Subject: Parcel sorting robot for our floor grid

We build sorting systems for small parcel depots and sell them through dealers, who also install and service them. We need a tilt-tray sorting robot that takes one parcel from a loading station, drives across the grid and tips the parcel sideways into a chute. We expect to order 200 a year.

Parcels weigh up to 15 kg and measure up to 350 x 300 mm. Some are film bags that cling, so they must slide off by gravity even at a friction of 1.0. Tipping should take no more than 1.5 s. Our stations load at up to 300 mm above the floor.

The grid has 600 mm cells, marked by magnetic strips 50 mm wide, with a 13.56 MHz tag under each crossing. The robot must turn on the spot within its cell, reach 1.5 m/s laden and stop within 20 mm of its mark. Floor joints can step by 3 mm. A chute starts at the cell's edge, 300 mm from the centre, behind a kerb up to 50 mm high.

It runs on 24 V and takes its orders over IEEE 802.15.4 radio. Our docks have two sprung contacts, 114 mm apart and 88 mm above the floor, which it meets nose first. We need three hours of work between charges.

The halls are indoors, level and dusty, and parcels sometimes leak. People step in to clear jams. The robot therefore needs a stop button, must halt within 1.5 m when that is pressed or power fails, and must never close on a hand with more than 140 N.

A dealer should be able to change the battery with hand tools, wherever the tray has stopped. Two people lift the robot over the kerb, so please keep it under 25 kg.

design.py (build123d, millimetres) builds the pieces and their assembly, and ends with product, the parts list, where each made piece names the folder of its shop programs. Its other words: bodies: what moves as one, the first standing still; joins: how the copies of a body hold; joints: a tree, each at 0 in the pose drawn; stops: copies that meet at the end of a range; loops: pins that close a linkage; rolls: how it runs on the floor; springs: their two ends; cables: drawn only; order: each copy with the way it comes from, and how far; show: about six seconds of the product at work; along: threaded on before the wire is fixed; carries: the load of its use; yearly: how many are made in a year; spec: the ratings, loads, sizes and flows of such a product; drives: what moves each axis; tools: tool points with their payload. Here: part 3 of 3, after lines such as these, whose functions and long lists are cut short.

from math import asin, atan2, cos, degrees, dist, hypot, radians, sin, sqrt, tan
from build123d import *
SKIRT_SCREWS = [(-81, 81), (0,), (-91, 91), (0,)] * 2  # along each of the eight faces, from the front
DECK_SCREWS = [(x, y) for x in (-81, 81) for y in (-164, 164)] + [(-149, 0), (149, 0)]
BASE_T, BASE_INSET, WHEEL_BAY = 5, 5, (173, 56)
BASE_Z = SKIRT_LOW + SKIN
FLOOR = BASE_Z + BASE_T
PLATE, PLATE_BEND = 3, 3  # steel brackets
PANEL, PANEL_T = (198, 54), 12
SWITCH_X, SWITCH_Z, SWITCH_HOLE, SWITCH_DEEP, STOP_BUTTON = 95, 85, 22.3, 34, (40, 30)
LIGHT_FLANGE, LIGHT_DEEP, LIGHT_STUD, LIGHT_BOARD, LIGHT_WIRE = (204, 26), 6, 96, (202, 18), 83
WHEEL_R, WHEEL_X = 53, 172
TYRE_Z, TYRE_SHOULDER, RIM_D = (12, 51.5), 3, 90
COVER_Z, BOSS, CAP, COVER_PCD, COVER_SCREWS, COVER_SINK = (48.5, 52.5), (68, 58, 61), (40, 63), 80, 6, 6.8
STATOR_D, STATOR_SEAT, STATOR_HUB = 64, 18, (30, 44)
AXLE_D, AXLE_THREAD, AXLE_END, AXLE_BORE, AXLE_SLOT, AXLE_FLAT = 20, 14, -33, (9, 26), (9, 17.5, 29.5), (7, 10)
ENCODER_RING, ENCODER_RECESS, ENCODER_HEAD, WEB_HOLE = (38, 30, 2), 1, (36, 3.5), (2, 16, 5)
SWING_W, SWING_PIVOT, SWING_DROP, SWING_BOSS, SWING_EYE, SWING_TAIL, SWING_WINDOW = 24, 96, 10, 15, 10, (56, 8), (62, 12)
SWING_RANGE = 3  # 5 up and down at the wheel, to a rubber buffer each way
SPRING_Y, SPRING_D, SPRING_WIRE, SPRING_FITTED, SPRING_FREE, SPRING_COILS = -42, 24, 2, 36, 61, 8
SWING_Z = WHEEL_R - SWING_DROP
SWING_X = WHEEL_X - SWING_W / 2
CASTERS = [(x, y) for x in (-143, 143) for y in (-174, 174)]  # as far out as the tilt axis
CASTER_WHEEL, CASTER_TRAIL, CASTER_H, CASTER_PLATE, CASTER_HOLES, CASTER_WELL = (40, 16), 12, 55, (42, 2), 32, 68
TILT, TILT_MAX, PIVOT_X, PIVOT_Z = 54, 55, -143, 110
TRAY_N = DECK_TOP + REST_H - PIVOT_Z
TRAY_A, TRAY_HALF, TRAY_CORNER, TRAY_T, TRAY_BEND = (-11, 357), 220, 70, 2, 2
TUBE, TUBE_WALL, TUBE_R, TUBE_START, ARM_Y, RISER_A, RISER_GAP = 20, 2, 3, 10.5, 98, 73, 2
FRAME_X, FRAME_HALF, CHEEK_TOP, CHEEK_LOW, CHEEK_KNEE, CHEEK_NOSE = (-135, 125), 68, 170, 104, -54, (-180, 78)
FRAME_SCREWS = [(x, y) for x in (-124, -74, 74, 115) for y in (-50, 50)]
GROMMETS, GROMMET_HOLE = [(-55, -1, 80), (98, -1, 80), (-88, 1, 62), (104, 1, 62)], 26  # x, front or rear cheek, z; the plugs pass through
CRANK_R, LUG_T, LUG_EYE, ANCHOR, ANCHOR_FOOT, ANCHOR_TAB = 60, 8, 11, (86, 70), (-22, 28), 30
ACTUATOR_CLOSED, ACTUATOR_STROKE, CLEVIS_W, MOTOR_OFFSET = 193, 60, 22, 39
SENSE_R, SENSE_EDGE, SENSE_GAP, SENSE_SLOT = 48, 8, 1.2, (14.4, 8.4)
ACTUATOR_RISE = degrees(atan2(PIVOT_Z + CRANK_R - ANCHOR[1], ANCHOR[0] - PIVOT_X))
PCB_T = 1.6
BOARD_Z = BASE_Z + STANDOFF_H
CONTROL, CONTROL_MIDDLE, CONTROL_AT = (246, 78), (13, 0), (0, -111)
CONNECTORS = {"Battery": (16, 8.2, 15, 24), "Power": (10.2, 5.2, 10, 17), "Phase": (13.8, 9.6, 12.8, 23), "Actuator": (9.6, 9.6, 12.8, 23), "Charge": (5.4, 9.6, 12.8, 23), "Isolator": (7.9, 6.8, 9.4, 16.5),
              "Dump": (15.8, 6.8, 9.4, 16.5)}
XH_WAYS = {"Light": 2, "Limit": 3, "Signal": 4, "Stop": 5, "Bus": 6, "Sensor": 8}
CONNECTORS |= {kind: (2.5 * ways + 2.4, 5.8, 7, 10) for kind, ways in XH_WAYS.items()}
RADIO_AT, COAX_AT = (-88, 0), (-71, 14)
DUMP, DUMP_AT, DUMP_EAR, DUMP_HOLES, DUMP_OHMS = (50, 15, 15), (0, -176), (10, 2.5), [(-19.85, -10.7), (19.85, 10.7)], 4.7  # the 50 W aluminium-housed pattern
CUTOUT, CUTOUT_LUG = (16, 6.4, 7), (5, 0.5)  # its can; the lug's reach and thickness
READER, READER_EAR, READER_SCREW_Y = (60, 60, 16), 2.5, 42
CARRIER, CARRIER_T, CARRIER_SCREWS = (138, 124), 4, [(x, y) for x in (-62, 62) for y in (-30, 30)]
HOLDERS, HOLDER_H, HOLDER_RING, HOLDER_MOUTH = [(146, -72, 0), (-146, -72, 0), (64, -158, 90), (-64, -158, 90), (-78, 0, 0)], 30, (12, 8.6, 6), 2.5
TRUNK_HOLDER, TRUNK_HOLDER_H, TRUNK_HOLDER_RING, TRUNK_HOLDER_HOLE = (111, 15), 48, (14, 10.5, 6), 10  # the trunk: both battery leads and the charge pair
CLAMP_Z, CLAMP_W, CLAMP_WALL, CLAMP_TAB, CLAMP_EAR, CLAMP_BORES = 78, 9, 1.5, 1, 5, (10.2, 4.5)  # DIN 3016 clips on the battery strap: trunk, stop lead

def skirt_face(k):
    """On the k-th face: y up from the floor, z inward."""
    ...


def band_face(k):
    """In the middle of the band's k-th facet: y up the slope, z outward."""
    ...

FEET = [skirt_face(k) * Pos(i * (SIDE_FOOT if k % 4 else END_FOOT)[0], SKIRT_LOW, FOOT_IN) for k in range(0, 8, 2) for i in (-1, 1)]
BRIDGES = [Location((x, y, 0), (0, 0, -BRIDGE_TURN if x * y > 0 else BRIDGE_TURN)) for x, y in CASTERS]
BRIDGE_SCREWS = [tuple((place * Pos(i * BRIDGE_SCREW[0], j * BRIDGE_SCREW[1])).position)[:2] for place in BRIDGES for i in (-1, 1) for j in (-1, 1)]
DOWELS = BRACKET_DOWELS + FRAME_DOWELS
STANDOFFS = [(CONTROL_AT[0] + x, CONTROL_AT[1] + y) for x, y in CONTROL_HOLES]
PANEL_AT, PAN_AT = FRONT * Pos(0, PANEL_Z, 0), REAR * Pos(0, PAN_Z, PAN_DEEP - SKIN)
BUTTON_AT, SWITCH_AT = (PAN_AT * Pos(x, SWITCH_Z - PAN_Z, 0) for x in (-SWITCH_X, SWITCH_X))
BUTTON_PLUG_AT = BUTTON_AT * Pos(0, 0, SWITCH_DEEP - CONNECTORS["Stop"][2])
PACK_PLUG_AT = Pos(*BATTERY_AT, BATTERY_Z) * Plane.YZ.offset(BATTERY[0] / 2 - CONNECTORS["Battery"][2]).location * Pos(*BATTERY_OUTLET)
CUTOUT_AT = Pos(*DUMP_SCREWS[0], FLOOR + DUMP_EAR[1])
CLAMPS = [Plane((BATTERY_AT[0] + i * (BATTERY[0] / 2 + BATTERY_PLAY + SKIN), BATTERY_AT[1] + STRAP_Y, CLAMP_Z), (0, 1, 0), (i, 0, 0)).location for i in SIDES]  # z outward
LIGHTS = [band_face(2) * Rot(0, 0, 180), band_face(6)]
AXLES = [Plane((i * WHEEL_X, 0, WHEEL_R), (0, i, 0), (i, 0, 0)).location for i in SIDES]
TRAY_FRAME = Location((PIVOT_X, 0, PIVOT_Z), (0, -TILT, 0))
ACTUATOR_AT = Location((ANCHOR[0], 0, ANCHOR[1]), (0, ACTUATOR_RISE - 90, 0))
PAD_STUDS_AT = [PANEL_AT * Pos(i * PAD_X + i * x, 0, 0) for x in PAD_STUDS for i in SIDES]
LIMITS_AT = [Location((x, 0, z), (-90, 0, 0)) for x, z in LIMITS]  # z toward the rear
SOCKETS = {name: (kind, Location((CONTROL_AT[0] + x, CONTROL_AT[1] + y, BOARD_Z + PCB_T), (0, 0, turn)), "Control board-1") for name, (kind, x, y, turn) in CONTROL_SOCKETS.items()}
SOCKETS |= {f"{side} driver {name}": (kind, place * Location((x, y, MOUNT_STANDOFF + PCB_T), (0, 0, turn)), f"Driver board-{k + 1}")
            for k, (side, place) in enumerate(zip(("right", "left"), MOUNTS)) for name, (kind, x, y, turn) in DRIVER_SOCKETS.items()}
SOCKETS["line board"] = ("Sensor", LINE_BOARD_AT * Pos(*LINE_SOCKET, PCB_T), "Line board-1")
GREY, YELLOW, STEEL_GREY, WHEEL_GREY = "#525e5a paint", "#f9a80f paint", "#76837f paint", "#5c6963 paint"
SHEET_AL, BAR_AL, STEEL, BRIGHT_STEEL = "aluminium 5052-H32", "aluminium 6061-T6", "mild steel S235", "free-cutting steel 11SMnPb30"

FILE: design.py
# Base plate, skirts, switch pan, band, deck and tray: every cut edge is brushed round, R0.2 to 0.5, before bending and coating; the edges are drawn square
MADE = {
    "Base plate": (STEEL, GREY), "Post": (BAR_AL, "aluminium"), "Front skirt": (SHEET_AL, GREY), "Rear skirt": (SHEET_AL, GREY), "Side skirt": (SHEET_AL, GREY), "Switch pan": (SHEET_AL, YELLOW),
    "Band": (SHEET_AL, YELLOW), "Deck": (SHEET_AL, GREY),
    "Tray rest": ("acetal (POM)", "white plastic"), "Light housing": ("PA12", "white plastic"), "Light lens": ("acrylic", "#62f000 plastic"), "Front panel": ("acetal (POM)", "#525e5a plastic"),
    "Charging pad": ("phosphor bronze", "bronze"), "Sensor bracket": (SHEET_AL, GREY), "Line sensor housing": ("PA12", "black plastic"), "Caster bridge": (STEEL, "zinc steel"), "Swing bracket": (BAR_AL, "aluminium"),
    "Swing arm": (BAR_AL, "aluminium"), "Swing pin": ("stainless steel 303", "stainless steel"), "Spring guide": (BRIGHT_STEEL, "zinc steel"), "Spring": ("spring steel", "blackened steel"), "Buffer": ("rubber NR", "black rubber"),
    "Axle": ("steel C45", "blackened steel"), "Axle spacer": ("stainless steel 303", "stainless steel"), "Wheel drum": (BAR_AL, "aluminium"), "Wheel cover": (BAR_AL, WHEEL_GREY), "Tyre": ("rubber NR", "#56625d rubber"),
    "Tilt frame": (STEEL, GREY), "Anchor": (STEEL, GREY), "Bearing housing": (BAR_AL, "aluminium"), "Tilt shaft": ("steel C45", "blackened steel"), "Crank hub": (STEEL, "zinc steel"), "Crank": (STEEL, "zinc steel"),
    "Arm hub": (STEEL, STEEL_GREY), "Arm tube": (STEEL, STEEL_GREY), "Arm riser": (STEEL, STEEL_GREY), "Front rail": (STEEL, STEEL_GREY), "Rear rail": (STEEL, STEEL_GREY), "Tray": (SHEET_AL, YELLOW),
    "Tilt stop": (BRIGHT_STEEL, "zinc steel"), "Actuator pin": ("stainless steel 303", "stainless steel"), "Battery cradle": (SHEET_AL, "aluminium"), "Battery strap": (SHEET_AL, "aluminium"), "Battery pad": ("foam", "black foam"),
    "Reader carrier": ("acetal (POM)", "black plastic"), "Driver bracket": (SHEET_AL, "aluminium"), "Drip shield": (SHEET_AL, "aluminium"), "Plug hood": ("PA12", "black plastic"),
    "Control board": ("FR4", "green plastic"), "Driver board": ("FR4", "green plastic"), "Line board": ("FR4", "green plastic"), "Light board": ("FR4", "white plastic")}
# Screws in tapped metal are set with medium threadlocker.
STANDARD = {
    "ISO7380 M5x6": ["Skirt screw", "Deck screw", "Pan screw"], "ISO7380 M5x8": ["Foot screw", "Bracket screw", "Frame screw", "Strap screw"], "ISO7380 M5x10": ["Bridge screw", "Mount screw"],
    "ISO7380 M5x12": ["Band screw", "Rest screw", "Guide screw", "Shaft screw", "Stop screw"], "ISO7380 M5x16": ["Post screw", "Swing screw"], "ISO2338 4x10": ["Dowel"],
    "ISO7380 M4x6": ["Caster screw", "Shield screw"], "ISO7380 M4x8": ["Carrier screw"], "ISO7380 M4x14": ["Housing screw", "Reader screw"], "ISO7380 M3x8": ["Board screw", "Driver screw", "Sensor screw", "Resistor screw"], "TAPPING 2.9x9.5": ["Line screw"],
    "ISO4026 M5x8": ["Axle set screw"], "ISO4026 M5x6": ["Crank set screw"], "CLINCH M5": ["Skirt nut", "Deck nut", "Bracket nut", "Pan nut", "Mount nut"], "STANDOFF M3x12": ["Standoff"], "STANDOFF M3x8": ["Driver standoff"],
    "STUD M3x15": ["Light stud"], "STUD M3x18": ["Panel stud"], "STUD M4x12": ["Tray stud", "Line stud", "Clamp stud"], "STUD M4x20": ["Pad stud"],
    "ISO10511 M3": ["Light nut", "Panel nut"], "ISO10511 M4": ["Pad lock nut", "Line nut", "Tray nut", "Housing nut", "Reader nut", "Clamp nut"], "ISO4032 M4": ["Pad nut"], "ISO7089 M4": ["Line washer", "Tray washer"], "ISO10642 M3x10": ["Cover screw"],
    "ISO4035 M8x1": ["Limit nut"], "ISO4035 M12x1": ["Antenna nut"], "ISO4035 M14x1": ["Axle nut"], "DIN6799 6": ["Swing clip", "Actuator clip"],
    "BEARING 6002": ["Drum bearing inner", "Drum bearing outer", "Tilt bearing inner", "Tilt bearing outer"], "BEARING 6001": ["Cover bearing inner", "Cover bearing outer"]}  # all sealed, 2RS; C3 in the wheels
FINISH = {"Light stud": YELLOW, "Tray stud": YELLOW, "Panel stud": GREY, "Pad stud": "bronze", "Cover screw": "blackened steel"} | {name: "zinc steel" for size in STANDARD if "7380" in size for name in STANDARD[size]}
MOTOR = "frameless outer-rotor brushless motor 24 V 100 W, 74 x 22, 2 N m rated, 5 N m peak, with Hall sensors"
ENCODER = "magnetic ring encoder 3.3 V, 1024 lines"
CASTER = "guided-vehicle swivel castor 40 mm, polyurethane tread, sealed ball bearings in wheel and swivel, plate 42 x 42, 30 kg at 8 km/h"
ACTUATOR = f"ball screw linear actuator 24 V 80 W, 800 N rated, 1000 N peak, {ACTUATOR_STROKE} mm stroke, 50 mm/s, with separately fed 24 V holding brake and Hall feedback"
PLUGS = {"Battery": ("XT60", "yellow plastic", 4), "Power": ("XT30", "yellow plastic", 1), "Phase": ("Mini-Fit Jr 6-way", "white plastic", 3), "Actuator": ("Mini-Fit Jr 4-way", "white plastic", 2),
         "Charge": ("Mini-Fit Jr 2-way", "white plastic", 1), "Isolator": ("JST VH 2-way", "white plastic", 0.7), "Dump": ("JST VH 4-way", "white plastic", 1.4)} | {kind: (f"JST XH {ways}-way", "white plastic", ways / 8) for kind, ways in XH_WAYS.items()}


def unit(name, material, finish, grams, *threads):
    """threads: male, d, pitch, from z, to z."""
    return {"bought": name, "material": material, "finish": finish, "grams": grams} | ({"threads": [{"male": male, "d": d, "pitch": pitch, "from": [0, 0, a], "to": [0, 0, b]} for male, d, pitch, a, b in threads]} if threads else {})


def copies(name, *numbers):
    """Copies by number; one number alone counts them."""
    return [f"{name}-{k}" for k in (range(1, numbers[0] + 1) if len(numbers) == 1 else numbers)]


def each(k, *names):
    return [f"{name}-{k}" for name in names]


def share(name, k, count):
    """The k-th set of that many copies."""
    return [f"{name}-{(k - 1) * count + i}" for i in range(1, count + 1)]


def joined(names, to, how):
    return [[name, to, how] for name in names]


def way(place, sign=1):
    return list(Plane(place).z_dir * sign)


def put(names, come_from=None, travel=30):
    return {"put": names if isinstance(names, list) else [names]} | ({"from": come_from, "travel": travel} if come_from else {})


def group(name, *steps):
    return {"group": name, "steps": list(steps)}


UP, DOWN, AHEAD, BEHIND, RIGHT, LEFT = [0, 0, 1], [0, 0, -1], [0, -1, 0], [0, 1, 0], [1, 0, 0], [-1, 0, 0]
NAMED = ((1, "right", 1), (2, "left", -1))
SOCKET_COPY = {name: (kind, [n for n, s in SOCKETS.items() if s[0] == kind].index(name) + 1) for name, (kind, _, _) in SOCKETS.items()}
SKIRT_FACES = [k for k in range(8) for _ in SKIRT_SCREWS[k]]


def connectors(part, *boards):
    return [f"{SOCKET_COPY[name][0]} {part}-{SOCKET_COPY[name][1]}" for name, (_, _, on) in SOCKETS.items() if on in boards]


def caster_steps(k):
    screws, across = share("Caster screw", k, 4), Plane(BRIDGES[k - 1]).y_dir * 40
    return [group(f"caster {k}", put(f"Caster bridge-{k}"), put(each(k, "Caster plate", "Caster fork", "Caster wheel"), DOWN, 40),
                  *[{"put": screws[n::2], "path": [[0, 0, -8], list(across * j)]} for n, j in enumerate((-1, 1))]), put(f"@caster {k}", UP, 50)]


def drive_steps(k, side, i):
    out, inward = [i, 0, 0], [-i, 0, 0]
    return [
        group(f"{side} stator", put(f"Axle-{k}"), put(f"Lead grommet-{k}", UP), put(f"Lead bush-{k}", inward), put(f"Stator-{k}", out, 50), put(f"Encoder head-{k}", out)),
        group(f"{side} cover", put(f"Wheel cover-{k}"), put(each(k, "Cover bearing inner", "Cover bearing outer"), inward), put(f"Encoder ring-{k}", inward)),
        group(f"{side} arm", put(f"Swing arm-{k}"), put(f"Swing bush-{2 * k - 1}", RIGHT), put(f"Swing bush-{2 * k}", LEFT)),
        group(f"{side} drive", put(f"Wheel drum-{k}"), put(f"Tyre-{k}", out, 50), put(each(k, "Drum bearing inner", "Drum bearing outer"), out, 50), put(f"Rotor-{k}", out, 40), put(f"Shaft seal-{k}", inward),
              put(f"@{side} stator", out, 100), put(f"@{side} cover", out), put(share("Cover screw", k, COVER_SCREWS), out), put(f"Axle spacer-{k}", inward, 50),
              put(f"@{side} arm", inward, 50), put(f"Axle nut-{k}", inward), put(f"Axle set screw-{k}", UP)),
        put(f"Swing bracket-{k}", UP), put(share("Swing screw", k, 2), DOWN), put(f"Buffer-{k}", UP), put(f"@{side} drive", UP, 60), put(f"Swing pin-{k}", out, 60), put(share("Swing clip", k, 2), UP),
        put(f"Spring-{k}", UP), group(f"{side} guide", put(f"Spring guide-{k}"), put(f"Buffer-{k + 2}", DOWN, 40)), put(f"@{side} guide", UP, 70), put(f"Guide screw-{k}", DOWN)]


def driver_steps(k, side, i):
    name, inward = f"Driver board-{k}", [-i, 0, 0]
    return [group(f"{side} driver board", put(name), put(connectors("socket", name), inward)),
            group(f"{side} driver", put(f"Driver bracket-{k}"), put(share("Driver standoff", k, 4), [i, 0, 0]), put(share("Mount nut", k, 2), UP, 15), put(f"@{side} driver board", inward, 40),
                  *([put("Plug hood-1", inward)] if k == 2 else []), put(share("Driver screw", k, 4), inward)),
            put(f"@{side} driver", UP, 120), put(share("Mount screw", k, 2), DOWN), put(connectors("plug", name), inward)]


def arm_steps(k, side, rail, out):
    return [group(f"{side} tray arm", put(f"Arm hub-{k}"), put(f"Arm tube-{k}", UP), put(f"Arm riser-{k}", UP), put(rail, out))]


def shaft_end_steps(k, side, out):
    return [put(f"Bearing housing-{k}", out, 60), put(share("Housing screw", k, 4), out), put(share("Housing nut", k, 4), [-v for v in out], 12), put(each(k, "Tilt bearing inner", "Tilt bearing outer"), out, 60), put(f"Arm key-{k}", RIGHT),
            put(f"@{side} tray arm", out, 50), put(f"Shaft washer-{k}", out), put(f"Shaft screw-{k}", out)]


def light_steps(k):
    inward = way(LIGHTS[k - 1], -1)
    return [put(share("Light stud", k, 2), way(LIGHTS[k - 1])), put(f"Light housing-{k}", inward, 15), put(f"Light lens-{k}", way(LIGHTS[k - 1])), put(f"Light board-{k}", inward, 15), put(share("Light nut", k, 2), inward, 15)]


def on_face(name, k):
    return [f"{name}-{n + 1}" for n, face in enumerate(SKIRT_FACES) if face == k]

def lead(d, colour, *points):
    """A cable through points (x, y, z, heading), on the frame unless a body is named first."""
    return {"d": d, "finish": f"{colour} rubber", "through": [[p[0], list(p[1:4]), p[4]] if isinstance(p[0], str) else ["frame", list(p[:3]), p[3]] for p in points]}


def plug_top(name, sign=-1, along=0):
    """Into a plug's top, or out of it if the sign is positive."""
    kind, place, _ = SOCKETS[name]
    return point(place, along, 0, CONNECTORS[kind][3], (0, 0, sign))


def point(place, x, y, z, heading):
    return (*(place * Pos(x, y, z)).position, list(Plane(place).from_local_coords(heading) - place.position))


def on_switch(x, y, sign=1):
    """Out of a terminal on the main switch's back, or into it if the sign is negative."""
    return point(SWITCH_AT, x, y, SWITCH_DEEP, (0, 0, sign))


def through(k, x, z):
    """Through the k-th grommet, that far off its middle."""
    middle, j, height = GROMMETS[k]
    return [(middle + x, j * (FRAME_HALF - PLATE / 2) + y, height + z, AHEAD) for y in (5.5, -5.5)]


def motor_lead(d, k, side, inside, *rest):
    """From within the hub, through the axle, then in a slack loop."""
    arm, axle = f"{side} swing arm", AXLES[k - 1]
    x = inside[-1][0]
    return lead(d, "black", *[(arm, *point(axle, *p)) for p in (*inside, (x, 0, 12, (0, 0, -1)), (x, 0, AXLE_END, (0, 0, -1)))], *rest)


def held(k, rise, heading):
    """Through the k-th cable holder, that far above its middle."""
    return (*HOLDERS[k][:2], FLOOR + HOLDER_H + rise, heading)


def clamped(k, x=0, y=0):
    """Down through the k-th lead clamp, that far off its middle."""
    r = CLAMP_BORES[k] / 2 + CLAMP_WALL
    middle = (CLAMPS[k] * Pos(CLAMP_EAR + r, 0, r)).position
    return [(middle.X + x, middle.Y + y, middle.Z + z, DOWN) for z in (CLAMP_W / 2, -CLAMP_W / 2)]


def trunk(x, z):
    """From the clamp through both cheeks, held clear of the actuator's eye between them; that far off the bundle's middle."""
    return [*clamped(0, x, -z), (89 + x, 114, 48 + z, [0.2, -1, -0.2]), *through(3, x, z), (TRUNK_HOLDER[0] + x, TRUNK_HOLDER[1], FLOOR + TRUNK_HOLDER_H + z, AHEAD), *through(1, x, z)]


POLES = [[point(PACK_PLUG_AT, x, 0, z, (0, 0, 1)) for z in (2, CONNECTORS["Battery"][3])] for x in (3.6, -3.6)]  # from the pack's two pins, through its plug
FROM_STATOR = [(-1.7, 15, 24, (0, -1, 0)), (-1.7, 5, 22, (0, -1, -0.5))]
FROM_ENCODER = [(*WEB_HOLE[:2], z, (0, 0, -1)) for z in (STATOR_HUB[1], 33)] + [(WEB_HOLE[0], 8, 23.5, (0, -1, -0.4))]
PHASE_RISE = {"right": (152, -97, 88, [0, -0.4, 0.9]), "left": (-165, -104, 96, UP)}  # the left lead rises close to its plug, clear of the tray arm's hub
CABLES = [
    lead(4.5, "red", *POLES[0], (129, 154, 96, [0.6, -0.8, -0.3]), (128, 132, 83, [-0.6, -0.6, -0.5]), (98, 133, 72, [-0.7, 0.7, 0]), on_switch(3, -5, -1)),
    lead(4.5, "red", on_switch(-5, 3), (90, 171, 93, [0, -0.75, 0.65]), (91, 161, 141, [-0.3, -0.7, 0.7]), (82, 134, 140, [-0.2, -0.7, -0.7]), *trunk(-2.4, -1.4),
         (94, -110, 85, [0.1, -0.6, 0.8]), (102, -110, 110, [0.4, 0.6, 0.7]), (113, -82, 112, [0.2, 0.8, -0.6]), plug_top("battery", along=3.6)),
    lead(4.5, "black", *POLES[1], (118, 155, 103, [0.6, -0.1, 0.8]), (115, 146, 132, [-0.7, -0.3, 0.6]), (92, 141, 133, [-0.9, 0, -0.5]), *trunk(2.4, -1.4),
         (101, -110, 84, [0.2, -0.6, 0.8]), (110, -110, 111, [0.4, 0.6, 0.7]), (121, -82, 111, [0.2, 0.7, -0.6]), plug_top("battery", along=-3.6)),
    lead(4.5, "grey", on_switch(3, 5), (98, 172, 94, [0, -0.8, 0.6]), (98, 153, 146, [-0.3, -0.8, 0.5]), (88, 128, 143, [-0.3, -0.7, -0.7]), *trunk(0, 2.7),
         (90, -101, 94, [-0.8, -0.6, 0.3]), (70, -106, 94, [-0.9, 0.2, -0.3]), (58, -92, 79, [0.1, 0.7, -0.7]), plug_top("isolator")),
    lead(4.5, "yellow", point(BUTTON_PLUG_AT, 0, 0, CONNECTORS["Stop"][3], (0, 0, 1)), (-103, 163, 93, [-0.55, -0.45, 0.7]), (-102, 147, 122, [0.65, -0.6, 0.45]), (-85, 133, 119, [0.55, -0.4, -0.7]), *clamped(1),
         (-82, 121, 54, [-0.1, -0.9, -0.3]), *through(2, 0, 0), held(4, 0, AHEAD), *through(0, 3, 4), (-56, -85, 76, [-0.4, -0.4, -0.9]), plug_top("stop")),
    lead(4, "grey", (-20, -12, BASE_Z + READER[2], UP), (-40, -30, 70, [-0.6, -0.6, 0.5]), *through(0, 4, -3), (-49, -82, 70, [0.2, -0.4, -0.9]), plug_top("reader")),
    lead(3, "grey", point(LIMITS_AT[0], 0, 0, 35 + TUBE / 2 + SENSE_GAP - ARM_Y, (0, 0, 1)), (-84, -36, 116, [0.7, 0, -0.7]), *through(0, -3, 4), (-76, -90, 80, [-0.95, 0, -0.3]), plug_top("level")),
    lead(3, "grey", point(LIMITS_AT[1], 0, 0, 35 + TUBE / 2 + SENSE_GAP - ARM_Y, (0, 0, 1)), (-134, -31, 144, [0.7, 0, -0.7]), (-82, -32, 90, [0.8, 0, -0.6]), *through(0, -4, -2), (-70, -85, 70, [-0.7, 0, -0.7]), plug_top("tipped")),
    lead(6, "black", ("actuator", *point(ACTUATOR_AT, 27, -MOTOR_OFFSET / 2, 27, (1, 0, 0))), (76, -58, 146, AHEAD), (60, -112, 104, [0, -0.2, -1]), plug_top("actuator")),
    lead(3, "grey", ("actuator", *point(ACTUATOR_AT, 27, -MOTOR_OFFSET / 2, 33, (1, 0, 0))), (58, -52, 150, [-0.5, -0.85, 0]), (8, -80, 110, [-0.4, 0, -0.9]), plug_top("stroke")),
    lead(5, "red", plug_top("right power", 1), (138, -108, 84, [0.8, 0.6, 0]), (160, -88, 64, [0.6, 0.5, -0.6]), plug_top("right driver power")),
    lead(5, "red", plug_top("left power", 1), (100, -146, 84, [-0.85, -0.5, 0]), (50, -170, 74, [-0.95, -0.1, -0.25]), (-20, -162, 62, LEFT), held(3, 0, LEFT), (-146, -150, 70, [-0.95, 0.3, 0]), plug_top("left driver power")),
    lead(4, "blue", plug_top("right bus", 1), (28, -154, 68, RIGHT), held(2, 0, RIGHT), (146, -148, 68, [0.9, 0.4, 0]), (168, -124, 50, [0.4, 0.7, -0.6]), plug_top("right driver bus")),
    lead(4, "blue", plug_top("left bus", 1), (-110, -132, 68, [-0.8, 0.6, 0]), (-156, -102, 48, [-0.8, 0.5, -0.4]), plug_top("left driver bus")),
    lead(2.5, "white", plug_top("right light", 1), (60, -136, 124, [0.9, 0.1, 0.4]), (160, -90, 138, [0.9, 0.3, 0.3]), point(LIGHTS[0], LIGHT_WIRE, 0, -LIGHT_DEEP - PCB_T, (0, 0, 1))),
    lead(2.5, "white", plug_top("left light", 1), (-104, -148, 80, [-0.95, -0.2, 0.2]), (-162, -148, 112, [-0.7, 0.5, 0.5]), (-174, -102, 138, [0, 0.9, 0.4]), point(LIGHTS[1], LIGHT_WIRE, 0, -LIGHT_DEEP - PCB_T, (0, 0, 1))),
    lead(3, "grey", point(PANEL_AT, 0, 0, PANEL_T + 8, (0, 0, 1)), (-36, -166, 78, [-0.6, 0.75, -0.2]), plug_top("eye")),
    lead(4, "grey", plug_top("line board", 1), (0, -172, 76, [-0.5, 0.85, 0]), plug_top("line")),
    *[lead(3, colour, point(PAD_STUDS_AT[k], 0, 16, PANEL_T + 5.7, (0, 1, 0)), (x, -188, 122, BEHIND), (44 + x / 4, -110, 114, [0.3, 0.8, -0.5]), point(SOCKETS["charge"][1], 0, -x / 16, CONNECTORS["Charge"][3], (0, 0, -1)))
      for k, colour, x in ((0, "black", -40), (1, "red", 40))],
    # The resistor's and the cut-out's leads are of silicone, and pass beside the resistor
    lead(2.5, "white", plug_top("dump", 1, -6), (62, -171, 69, [-0.7, -0.7, -0.2]), (DUMP_AT[0] + DUMP[0] / 2 + 10, DUMP_AT[1], FLOOR + DUMP[2] / 2, LEFT)),
    lead(2.5, "white", plug_top("dump", 1, -2), (72, -172, 69, [-0.5, -0.8, -0.3]), (20, -196, 53, LEFT), (-53, -204, 53, [-0.3, 0.9, -0.1]), (-55, -184, 39, [0.4, 0.9, -0.2]),
         (DUMP_AT[0] - DUMP[0] / 2 - 10, DUMP_AT[1], FLOOR + DUMP[2] / 2, RIGHT)),
    lead(3, "white", plug_top("dump", 1, 4), (81, -170, 74, [-0.3, -0.9, 0.1]), (40, -191, 40, LEFT), point(CUTOUT_AT, CUTOUT_LUG[0] + CUTOUT[0], 0, CUTOUT[2] / 2, (-1, 0, 0))),
    lead(1.8, "black", point(band_face(0), 0, 0, -12, (0, 0, -1)), (-14, -140, 100, [-0.3, 0.5, -0.8]), (-52, -108, 66, [-0.85, 0.4, -0.2]), (CONTROL_AT[0] + COAX_AT[0], CONTROL_AT[1] + COAX_AT[1], BOARD_Z + PCB_T + 1.5, DOWN)),
    *[cable for k, side, i in NAMED for cable in (
        motor_lead(4, k, side, FROM_STATOR, (i * 120 + 2, -18, 59, AHEAD), held(k - 1, 1.8, AHEAD), PHASE_RISE[side], plug_top(f"{side} driver phases")),
        motor_lead(3, k, side, FROM_ENCODER, (i * 120 - 2, -16, 53, AHEAD), held(k - 1, -2, AHEAD), (i * 162, -98 + 6 * i, 50, [i * 0.8, -0.4, -0.4]), plug_top(f"{side} driver encoder")))],
]

product = {
    "name": "Tilt-tray parcel sorting robot",
    "yearly": 200,
    "pieces": {name: {"folder": name.lower().replace(" ", "_"), "material": material, "finish": finish} for name, (material, finish) in MADE.items()}
    | {name: {"bought": size} | ({"finish": FINISH[name]} if name in FINISH else {}) for size, names in STANDARD.items() for name in names}
    | {f"{kind} {part}": unit(f"{series} {what}", "PA6", finish, grams) for kind, (series, finish, grams) in PLUGS.items() for part, what in (("socket", "board socket"), ("plug", "cable plug"))}
    | {
        "Stator": unit(MOTOR, "steel", "copper", 340), "Rotor": unit(MOTOR, "steel", "steel", 150),
        "Encoder head": unit(ENCODER, "FR4", "green plastic", 6), "Encoder ring": unit(ENCODER, "steel", "black plastic", 5),
        "Shaft seal": unit("radial shaft seal 20 x 28 x 4 NBR", "rubber NBR", "black rubber", 3),
        "Swing bush": unit("wrapped bronze bush with flange 8 x 10 x 9.5", "phosphor bronze", "bronze", 3), "Eye bush": unit("wrapped bronze bush 8 x 10 x 8", "phosphor bronze", "bronze", 2),
        "Caster plate": unit(CASTER, "steel", "zinc steel", 45), "Caster fork": unit(CASTER, "steel", "zinc steel", 40), "Caster wheel": unit(CASTER, "PA6", "dark grey plastic", 28),
        "Actuator case": unit(ACTUATOR, "aluminium", "aluminium", 1100), "Actuator rod": unit(ACTUATOR, "stainless steel", "stainless steel", 160),
        "Arm key": unit("parallel key DIN 6885 A 5 x 5 x 22", "steel C45", "steel", 4), "Crank key": unit("parallel key DIN 6885 A 6 x 6 x 28", "steel C45", "steel", 7.5),
        "Shaft washer": unit("shaft end washer 5.3 x 20 x 4", "steel", "zinc steel", 9),
        "Battery": unit("LiFePO4 battery pack 25.6 V 10 Ah, 8 cells, with 40 A protection board (BMS), thermistor, 35 A blade fuse and XT60 outlet", "ABS", "blue plastic", 2500),
        "Pack plug": unit("XT60 cable plug", "PA6", "yellow plastic", 4), "Cable holder": unit("stand-off snap-in cable clip 8.6 mm, 30 high, M4 stud", "PA6", "white plastic", 1.5, (True, 4, 0.7, 0, -BASE_T)),
        "Trunk holder": unit("stand-off snap-in cable clip 10.5 mm, 48 high, M4 stud", "PA6", "white plastic", 2.5, (True, 4, 0.7, 0, -BASE_T)),
        "Trunk clamp": unit("rubber-lined P-clip DIN 3016, 10 x 9, M4", "steel", "black rubber", 3), "Stop lead clamp": unit("rubber-lined P-clip DIN 3016, 4 x 9, M4", "steel", "black rubber", 2),
        "RFID reader": unit("RFID reader 13.56 MHz 5 V 1 W", "ABS", "black plastic", 70),
        "Obstacle sensor": unit("infrared time-of-flight distance sensor 5 V 0.5 W", "ABS", "black plastic", 12),
        "Antenna": unit("stub antenna 2.4 GHz, panel mount M12", "ABS", "white plastic", 12, (True, 12, 1, 0, -12)),
        "Stop button": unit("emergency stop button 22 mm, 40 mm mushroom, two normally closed contacts on a JST XH socket, 24 V 3 A", "PA6", "red plastic", 50, (True, 22, 1.5, 0, 14)),
        "Button plug": unit("JST XH 5-way cable plug", "PA6", "white plastic", 0.6),
        "Main switch": unit("two-pole rotary battery isolator switch 22 mm, 32 V, 50 A main pole and 10 A second pole", "PA6", "black plastic", 40, (True, 22, 1.5, 0, 14)),
        "Switch nut": unit("panel nut M22 x 1.5", "PA6", "black plastic", 2, (False, 22, 1.5, 0, 5)),
        "Limit switch": unit("inductive limit switch M8 x 1, 2 mm, 24 V NPN open collector", "stainless steel", "stainless steel", 12, (True, 8, 1, 0, 32)),
        "Brake resistor": unit(f"aluminium-housed wirewound resistor {DUMP_OHMS} ohm 50 W", "aluminium", "aluminium", 30),
        "Thermal cut-out": unit("bimetal thermal cut-out with M3 lug, normally closed, opens at 90 C, 30 V 1 A", "brass", "tin", 3),
        "Lead grommet": unit("oval cable grommet 9 x 12", "rubber NBR", "black rubber", 0.2), "Lead bush": unit("nylon cable bush 7.5 x 9 x 10", "PA6", "black plastic", 0.4),
        "Grommet": unit("cable grommet 20 x 26 x 3", "rubber EPDM", "black rubber", 2.5), "Ring terminal": unit("crimp ring terminal M4, 2.5 mm2", "copper", "tin", 1.5),
    },
    "bodies": {
        "frame": ["Base plate-1"],
        "tray": each(1, "Tray", "Front rail", "Rear rail", "Tilt shaft", "Crank", "Crank hub", "Crank key", "Crank set screw") + ["Eye bush-2"] + copies("Tray stud", 4) + copies("Tray washer", 4) + copies("Tray nut", 4)
        + [c for k in (1, 2) for c in each(k, "Arm hub", "Arm tube", "Arm riser", "Arm key", "Shaft washer", "Shaft screw", "Tilt bearing inner")],
        "actuator": each(1, "Actuator case", "Actuator pin", "Actuator clip"),
        "rod": ["Actuator rod-1"] + each(2, "Actuator pin", "Actuator clip"),
    }
    | {f"{side} swing arm": each(k, "Swing arm", "Axle", "Axle nut", "Axle set screw", "Axle spacer", "Lead grommet", "Lead bush", "Stator", "Encoder head", "Drum bearing inner", "Cover bearing inner") + share("Swing bush", k, 2) for k, side, _ in NAMED}
    | {f"{side} wheel": each(k, "Wheel drum", "Wheel cover", "Tyre", "Rotor", "Encoder ring", "Shaft seal", "Drum bearing outer", "Cover bearing outer") + share("Cover screw", k, COVER_SCREWS) for k, side, _ in NAMED}
    | {f"caster {part} {k}": [f"Caster {part}-{k}"] for k in range(1, 5) for part in ("fork", "wheel")},
    # Standoffs, clinch nuts and studs are clinched into their sheets and hold by their flush heads and ribs; dowels, bushes and seals are sold oversize. All are drawn size on size
    "joins": joined(copies("Standoff", len(STANDOFFS)) + copies("Dowel", len(DOWELS)), "Base plate-1", "press")
    + [join for k in (1, 2) for join in joined(share("Driver standoff", k, 4) + share("Mount nut", k, 2), f"Driver bracket-{k}", "press") + joined(copies("Buffer", k, k + 2), f"Spring guide-{k}", "press")]
    + joined(copies("Skirt nut", len(SKIRT_FACES)) + copies("Deck nut", len(DECK_SCREWS)) + copies("Light stud", 4), "Band-1", "press")
    + joined(copies("Pan nut", 4), "Rear skirt-1", "press") + joined(copies("Clamp stud", 2), "Battery strap-1", "press")
    + joined(copies("Panel stud", 4), "Front skirt-1", "press") + joined(copies("Line stud", 2) + copies("Bracket nut", 2), "Sensor bracket-1", "press") + joined(copies("Tray stud", 4), "Tray-1", "press")
    + joined(copies("Pad stud", 1, 3), "Charging pad-1", "press") + joined(copies("Pad stud", 2, 4), "Charging pad-2", "press") + joined(copies("Grommet", len(GROMMETS)), "Tilt frame-1", "snap")
    # MIG welds
    + [["Anchor-1", "Tilt frame-1", "weld"], ["Crank-1", "Crank hub-1", "weld"], ["Front rail-1", "Arm riser-1", "weld"], ["Rear rail-1", "Arm riser-2", "weld"]]
    + [["Eye bush-1", "Anchor-1", "press"], ["Eye bush-2", "Crank-1", "press"], ["Battery pad-1", "Switch pan-1", "glue"]]
    + [[*each(k, a, b), how] for k in (1, 2) for a, b, how in (
        ("Arm tube", "Arm hub", "weld"), ("Arm riser", "Arm tube", "weld"), ("Light lens", "Light housing", "glue"), ("Tyre", "Wheel drum", "glue"), ("Rotor", "Wheel drum", "glue"), ("Encoder ring", "Wheel cover", "glue"),
        ("Stator", "Axle", "press"), ("Encoder head", "Axle", "glue"), ("Lead grommet", "Axle", "glue"), ("Lead bush", "Axle", "glue"),
        ("Shaft seal", "Wheel drum", "press"), ("Drum bearing outer", "Wheel drum", "press"), ("Drum bearing inner", "Axle", "press"),
        ("Cover bearing outer", "Wheel cover", "press"), ("Tilt bearing outer", "Bearing housing", "press"))]
    + joined(copies("Tilt bearing inner", 2), "Tilt shaft-1", "press")
    + [join for k in (1, 2) for join in joined(share("Swing bush", k, 2), f"Swing arm-{k}", "press")]
    # Plugs hold by their sprung contacts and latches
    + [["Pack plug-1", "Battery-1", "press"], ["Button plug-1", "Stop button-1", "press"]]
    + [join for name, (kind, k) in SOCKET_COPY.items() for join in ([f"{kind} socket-{k}", SOCKETS[name][2], "solder"], [f"{kind} plug-{k}", f"{kind} socket-{k}", "press"])],
    "joints": [
        {"name": "tilt", "type": "hinge", "on": "frame", "moves": "tray", "at": [PIVOT_X, 0, PIVOT_Z], "axis": AHEAD, "range": [-TILT, TILT_MAX - TILT]},
        # The next two follow the tilt: they move 2 degrees and 55 of the actuator's 60 stroke, and are listed without a range
        {"name": "actuator swing", "type": "hinge", "on": "frame", "moves": "actuator", "at": [ANCHOR[0], 0, ANCHOR[1]], "axis": AHEAD},
        {"name": "stroke", "type": "slide", "on": "actuator", "moves": "rod", "at": [ANCHOR[0], 0, ANCHOR[1]], "axis": way(ACTUATOR_AT)},
    ]
    + [{"name": f"{side} suspension", "type": "hinge", "on": "frame", "moves": f"{side} swing arm", "at": [i * SWING_X, SWING_PIVOT, SWING_Z], "axis": LEFT, "range": [-SWING_RANGE, SWING_RANGE]} for _, side, i in NAMED]
    + [{"name": f"{side} wheel", "type": "hinge", "on": f"{side} swing arm", "moves": f"{side} wheel", "at": [i * (WHEEL_X + sum(TYRE_Z) / 2), 0, WHEEL_R], "axis": RIGHT} for _, side, i in NAMED]
    + [{"name": f"caster swivel {k + 1}", "type": "hinge", "on": "frame", "moves": f"caster fork {k + 1}", "at": [x, y, CASTER_H], "axis": UP} for k, (x, y) in enumerate(CASTERS)]
    + [{"name": f"caster wheel {k + 1}", "type": "hinge", "on": f"caster fork {k + 1}", "moves": f"caster wheel {k + 1}", "at": [x, y + CASTER_TRAIL, CASTER_WHEEL[0] / 2], "axis": RIGHT} for k, (x, y) in enumerate(CASTERS)],
    "loops": [{"between": ["rod", "tray"], "at": [PIVOT_X, 0, PIVOT_Z + CRANK_R], "axis": AHEAD}],
    "stops": [{"joint": "tilt", "at": -TILT, "between": ["Tray-1", "Tray rest-1"]}, {"joint": "tilt", "at": TILT_MAX - TILT, "between": ["Crank-1", "Tilt stop-1"]}]
    + [{"joint": f"{side} suspension", "at": at, "between": [f"Swing arm-{k}", f"Buffer-{n}"]} for k, side, _ in NAMED for at, n in ((-SWING_RANGE, k), (SWING_RANGE, k + 2))],
    "springs": [{"copy": f"Spring-{k}", "from": [f"{side} swing arm", [i * SWING_X, SPRING_Y, WHEEL_R]], "to": ["frame", [i * SWING_X, SPRING_Y, WHEEL_R + SPRING_FITTED]]} for k, side, i in NAMED],
    "rolls": {"along": AHEAD, "wheels": [[f"{side} wheel", f"Tyre-{k}"] for k, side, _ in NAMED] + [[f"caster wheel {k}", f"Caster wheel-{k}"] for k in range(1, 5)]},
    "drives": [{"joint": f"{side} wheel", "by": each(k, "Stator", "Rotor"), "rated": 2, "peak": 5, "speed": 2100} for k, side, _ in NAMED]
    # The actuator's force on the crank's shortest lever, 51 at lift-off
    + [{"joint": "tilt", "by": ["Actuator case-1", "Actuator rod-1"], "rated": 41, "peak": 51, "speed": 50, "brake": True}],
    "tools": [{"on": "Tray-1", "at": list((TRAY_FRAME * Pos(sum(TRAY_A) / 2, 0, TRAY_N + TRAY_T)).position), "payload_kg": 15}],
    "carries": [{"on": ["Tray-1"], "newtons": 150}],
    # Rails
    #   VBAT 25.6 V, 35 A: pack with its 35 A fuse > XT60 > the main switch's 50 A pole > XT60 on the control board, in 4 mm2. The drives' peaks add up to 30 A.
    #     Charge, 29.2 V 5 A: pads > "charge" > 7 A fuse > "isolator" > the main switch's second pole (grey pair) > blocking diode > VBAT. Switched off, the robot is dead in its dock too.
    #     The right pad is plus (red lead, pin 2), the left one ground (black lead, pin 1). The pads are never live, and the dock wakes a pack that has cut off.
    #   VAUX 25.6 V, 1.1 A: VBAT through a resettable fuse, for converters, relay coils, brake, limit switches and light bars.
    #   VMOT 25.6 V, 40 A: VBAT through the stop relay, which closes once a second relay and 22 ohm have charged the capacitors. It feeds four blade fuses:
    #     15 A for each wheel (VRIGHT, VLEFT; XT30, 15 A), 7.5 A for the actuator's bridge (VTILT; Mini-Fit, 9 A), 7.5 A for the brake resistor (VDUMP; JST VH, 10 A).
    #     Above 31 V a comparator switches the resistor on, 200 W for the second that a stop takes (white leads to "dump").
    #     Should it stay on, the cut-out on the resistor opens at 90 C and drops both relays, which parts it from pack and dock; the processor sees that, and keeps them open.
    #   ENABLE 25.6 V, 0.5 A: VAUX through the stop button's second contact. It feeds every 12 V gate supply, the wheels' brake relays and the actuator's brake.
    #   5 V, 1 A (converter on VAUX): RFID reader, obstacle sensor, actuator Hall sensors, comparator. 3.3 V, 0.4 A: processor, radio, CAN, line board. 12 V, 0.1 A: gate drivers.
    #   On each driver board: 12 V, 0.1 A from ENABLE for the gate drivers, and 3.3 V, 0.1 A from its power lead for processor, Hall sensors and encoder.
    # Stop
    #   The button's first contact drops the stop relay and its second drops ENABLE (yellow lead to "stop"); either alone takes the drives' power away. The processor reads both,
    #   and VTILT, and will not start over a welded contact. Whenever ENABLE or a processor fails, each wheel's relay falls back and closes the phases on three 0.82 ohm
    #   resistors: about 3 N m at full speed, which stops the laden robot in about 1.2 m. The actuator's brake holds the tray.
    #   The control board's brake and relay outputs are pins that float in reset, each with 4k7 to ground; the watchdog resets a processor that hangs.
    # Loads
    #   Wheel motors, 4.5 A rated and 12 A peak: six MOSFETs on each driver board; red power lead (XT30), blue lead with CAN and ENABLE, phase lead through the axle (Mini-Fit).
    #     The drivers ramp at 2 m/s2 at most, hold reverse to 1 m/s, and lower the torque when a wheel slips.
    #   Encoders and Hall sensors: 8-way lead from the encoder head, through the stator's web and the axle, to the driver's timer inputs.
    #   Actuator, 3.5 A rated and 6 A peak: four MOSFETs on the control board, and a fifth for its brake, 0.25 A; black lead (Mini-Fit); its Hall sensors on "stroke".
    #     While the empty tray closes the bridge is held to 0.5 A: with the tray's weight that is 9.4 N m, or 117 N at a slot's end. It reopens if it stalls.
    #     A limit of 0.8 A holds over the last 10 degrees of opening, where a full parcel asks 8 N m and the tray's lip nears the band; there it backs off if it stalls.
    #   Limit switches (VAUX): "level" and "tipped". Light bars (VAUX, 30 mA each): switched low side, white leads.
    #   Line board: "line". RFID reader: "reader". Obstacle sensor: "eye". Antenna: coaxial lead to the U.FL socket beside the radio module.
    "cables": CABLES,
    "order": [
        put("Base plate-1"), put(copies("Standoff", len(STANDOFFS)), DOWN), put(copies("Dowel", len(DOWELS)), UP),
        *[step for k in range(1, 5) for step in caster_steps(k)],
        put(copies("Bridge screw", len(BRIDGE_SCREWS)), UP), put(copies("Cable holder", 1, 2), UP),
        *[step for named in NAMED for step in drive_steps(*named) + driver_steps(*named)],
        *arm_steps(1, "front", "Front rail-1", AHEAD), *arm_steps(2, "rear", "Rear rail-1", BEHIND),
        group("crank", put("Crank hub-1"), put("Crank-1", AHEAD), put("Eye bush-2", AHEAD)),
        group("shaft", put("Tilt shaft-1"), put("Crank key-1", RIGHT), put("@crank", AHEAD, 140), put("Crank set screw-1", DOWN)),
        group("tilt drive", put("Tilt frame-1"), put("Anchor-1", UP), put("Eye bush-1", AHEAD, 20), put(copies("Grommet", 1, 2), AHEAD), put(copies("Grommet", 3, 4), BEHIND),
              put(copies("Limit switch", 2), AHEAD, 45), put(copies("Limit nut", 1, 2), BEHIND), put(copies("Limit nut", 3, 4), AHEAD),
              put("@shaft", LEFT, 70), put("Tilt stop-1", LEFT), put("Stop screw-1", AHEAD), put("Stop screw-2", BEHIND), *shaft_end_steps(1, "front", AHEAD), *shaft_end_steps(2, "rear", BEHIND)),
        put("@tilt drive", UP, 100), put(copies("Frame screw", len(FRAME_SCREWS)), UP),
        group("reader", put("Reader carrier-1"), put("RFID reader-1", UP), put(copies("Reader screw", 2), DOWN), put(copies("Reader nut", 2), UP)),
        put("@reader", DOWN), put(copies("Carrier screw", len(CARRIER_SCREWS)), DOWN), put(["Cable holder-5", "Trunk holder-1"], UP, 15),
        put(["Actuator case-1", "Actuator rod-1"], [sin(radians(ACTUATOR_RISE)), 0, cos(radians(ACTUATOR_RISE))], 80), put(copies("Actuator pin", 2), BEHIND, 35), put(copies("Actuator clip", 2), UP, 20),
        put(copies("Post", 4), UP), put(copies("Post screw", 4), DOWN),
        group("control board", put("Control board-1"), put(connectors("socket", "Control board-1"), UP)), put("@control board", UP), put(copies("Board screw", len(STANDOFFS)), UP),
        put("Brake resistor-1", UP), put("Thermal cut-out-1", UP), put(copies("Resistor screw", 2), UP), put(copies("Cable holder", 3, 4), UP),
        put(connectors("plug", "Control board-1"), UP), put("Drip shield-1", AHEAD), put(copies("Shield screw", 2), AHEAD),
        group("strap", put("Battery strap-1"), put("Clamp stud-1", LEFT), put("Clamp stud-2", RIGHT)),
        put("Battery cradle-1", UP), put("@strap", UP), put(copies("Strap screw", 4), UP, 100),
        put("Trunk clamp-1", RIGHT, 15), put("Stop lead clamp-1", LEFT, 15), put("Clamp nut-1", RIGHT, 15), put("Clamp nut-2", LEFT, 15),
        group("band", put("Band-1"), put(copies("Deck nut", len(DECK_SCREWS)), DOWN, 10), *[put(on_face("Skirt nut", k), way(skirt_face(k)), 10) for k in range(8)], *light_steps(1), *light_steps(2),
              put("Antenna-1", way(band_face(0))), put("Antenna nut-1", way(band_face(0), -1), 15)),
        {"put": ["@band"], "path": [[0, 0, 6], list(Vector(way(TRAY_FRAME)) * 70), [0, 0, 260]]}, put(copies("Band screw", 4), UP),
        group("line board", put("Line board-1"), put(connectors("socket", "Line board-1"), UP)),
        group("line sensor", put("Line sensor housing-1"), put("@line board", UP, 40), put(copies("Line screw", 3), UP), put(connectors("plug", "Line board-1"), UP)),
        group("sensor bracket", put("Sensor bracket-1"), put(copies("Line stud", 2), AHEAD), put(copies("Bracket nut", 2), BEHIND), put("@line sensor", BEHIND), put(copies("Line washer", 2), BEHIND), put(copies("Line nut", 2), BEHIND)),
        *[group(f"pad {k}", put(f"Charging pad-{k}"), put(copies("Pad stud", k, k + 2), AHEAD)) for k in (1, 2)],
        group("front panel", put("Front panel-1"), put("@pad 1", AHEAD), put("@pad 2", AHEAD), put(copies("Pad nut", 4), BEHIND), put(copies("Ring terminal", 2), BEHIND), put(copies("Pad lock nut", 4), BEHIND),
              put("Obstacle sensor-1", BEHIND), put(copies("Sensor screw", 2), BEHIND)),
        group("front", put("Front skirt-1"), put(copies("Panel stud", 4), AHEAD), put("@front panel", BEHIND), put(copies("Panel nut", 4), BEHIND), put("@sensor bracket", BEHIND), put(copies("Bracket screw", 2), AHEAD)),
        put("@front", AHEAD, 100),
        group("rear", put("Rear skirt-1"), put(copies("Pan nut", 4), AHEAD)),
        put("@rear", BEHIND, 100), put("Side skirt-1", RIGHT, 40), put("Side skirt-2", LEFT, 40),
        *[put(on_face("Skirt screw", k), way(skirt_face(k), -1), 15) for k in range(8)], put(copies("Foot screw", len(FEET)), DOWN, 15),
        group("deck", put("Deck-1"), put(copies("Tray rest", 2), UP), put(copies("Rest screw", 2), DOWN)),
        put("@deck", UP, 220), put(copies("Deck screw", len(DECK_SCREWS)), UP),
        group("tray", put("Tray-1"), put(copies("Tray stud", 4), way(TRAY_FRAME))),
        put("@tray", way(TRAY_FRAME)), put(copies("Tray washer", 4), way(TRAY_FRAME, -1), 12), put(copies("Tray nut", 4), way(TRAY_FRAME, -1), 12),
        group("pack", put("Battery-1"), put("Pack plug-1", RIGHT)), put("@pack", BEHIND, 130),
        group("hatch", put("Switch pan-1"), put(["Stop button-1", "Main switch-1"], BEHIND, 70), put(copies("Switch nut", 2), AHEAD, 45), put(["Battery pad-1", "Button plug-1"], AHEAD)),
        put("@hatch", BEHIND, 60), put(copies("Pan screw", 4), BEHIND),
    ],
    "show": [{"light": True, "seconds": 0.3}, {"move": {"tilt": -TILT}, "seconds": 1.2}, {"move": {"roll": 600}, "seconds": 1.3}, {"move": {"tilt": 0}, "seconds": 1.2}, {"move": {"tilt": -TILT}, "seconds": 1.2}, {"move": {"roll": 0}, "seconds": 1.3}],
    "spec": {"grams": 22000, "volts": 24, "watts": 300, "loads": [{"joint": "tilt", "newton_metres": 51}]},
}
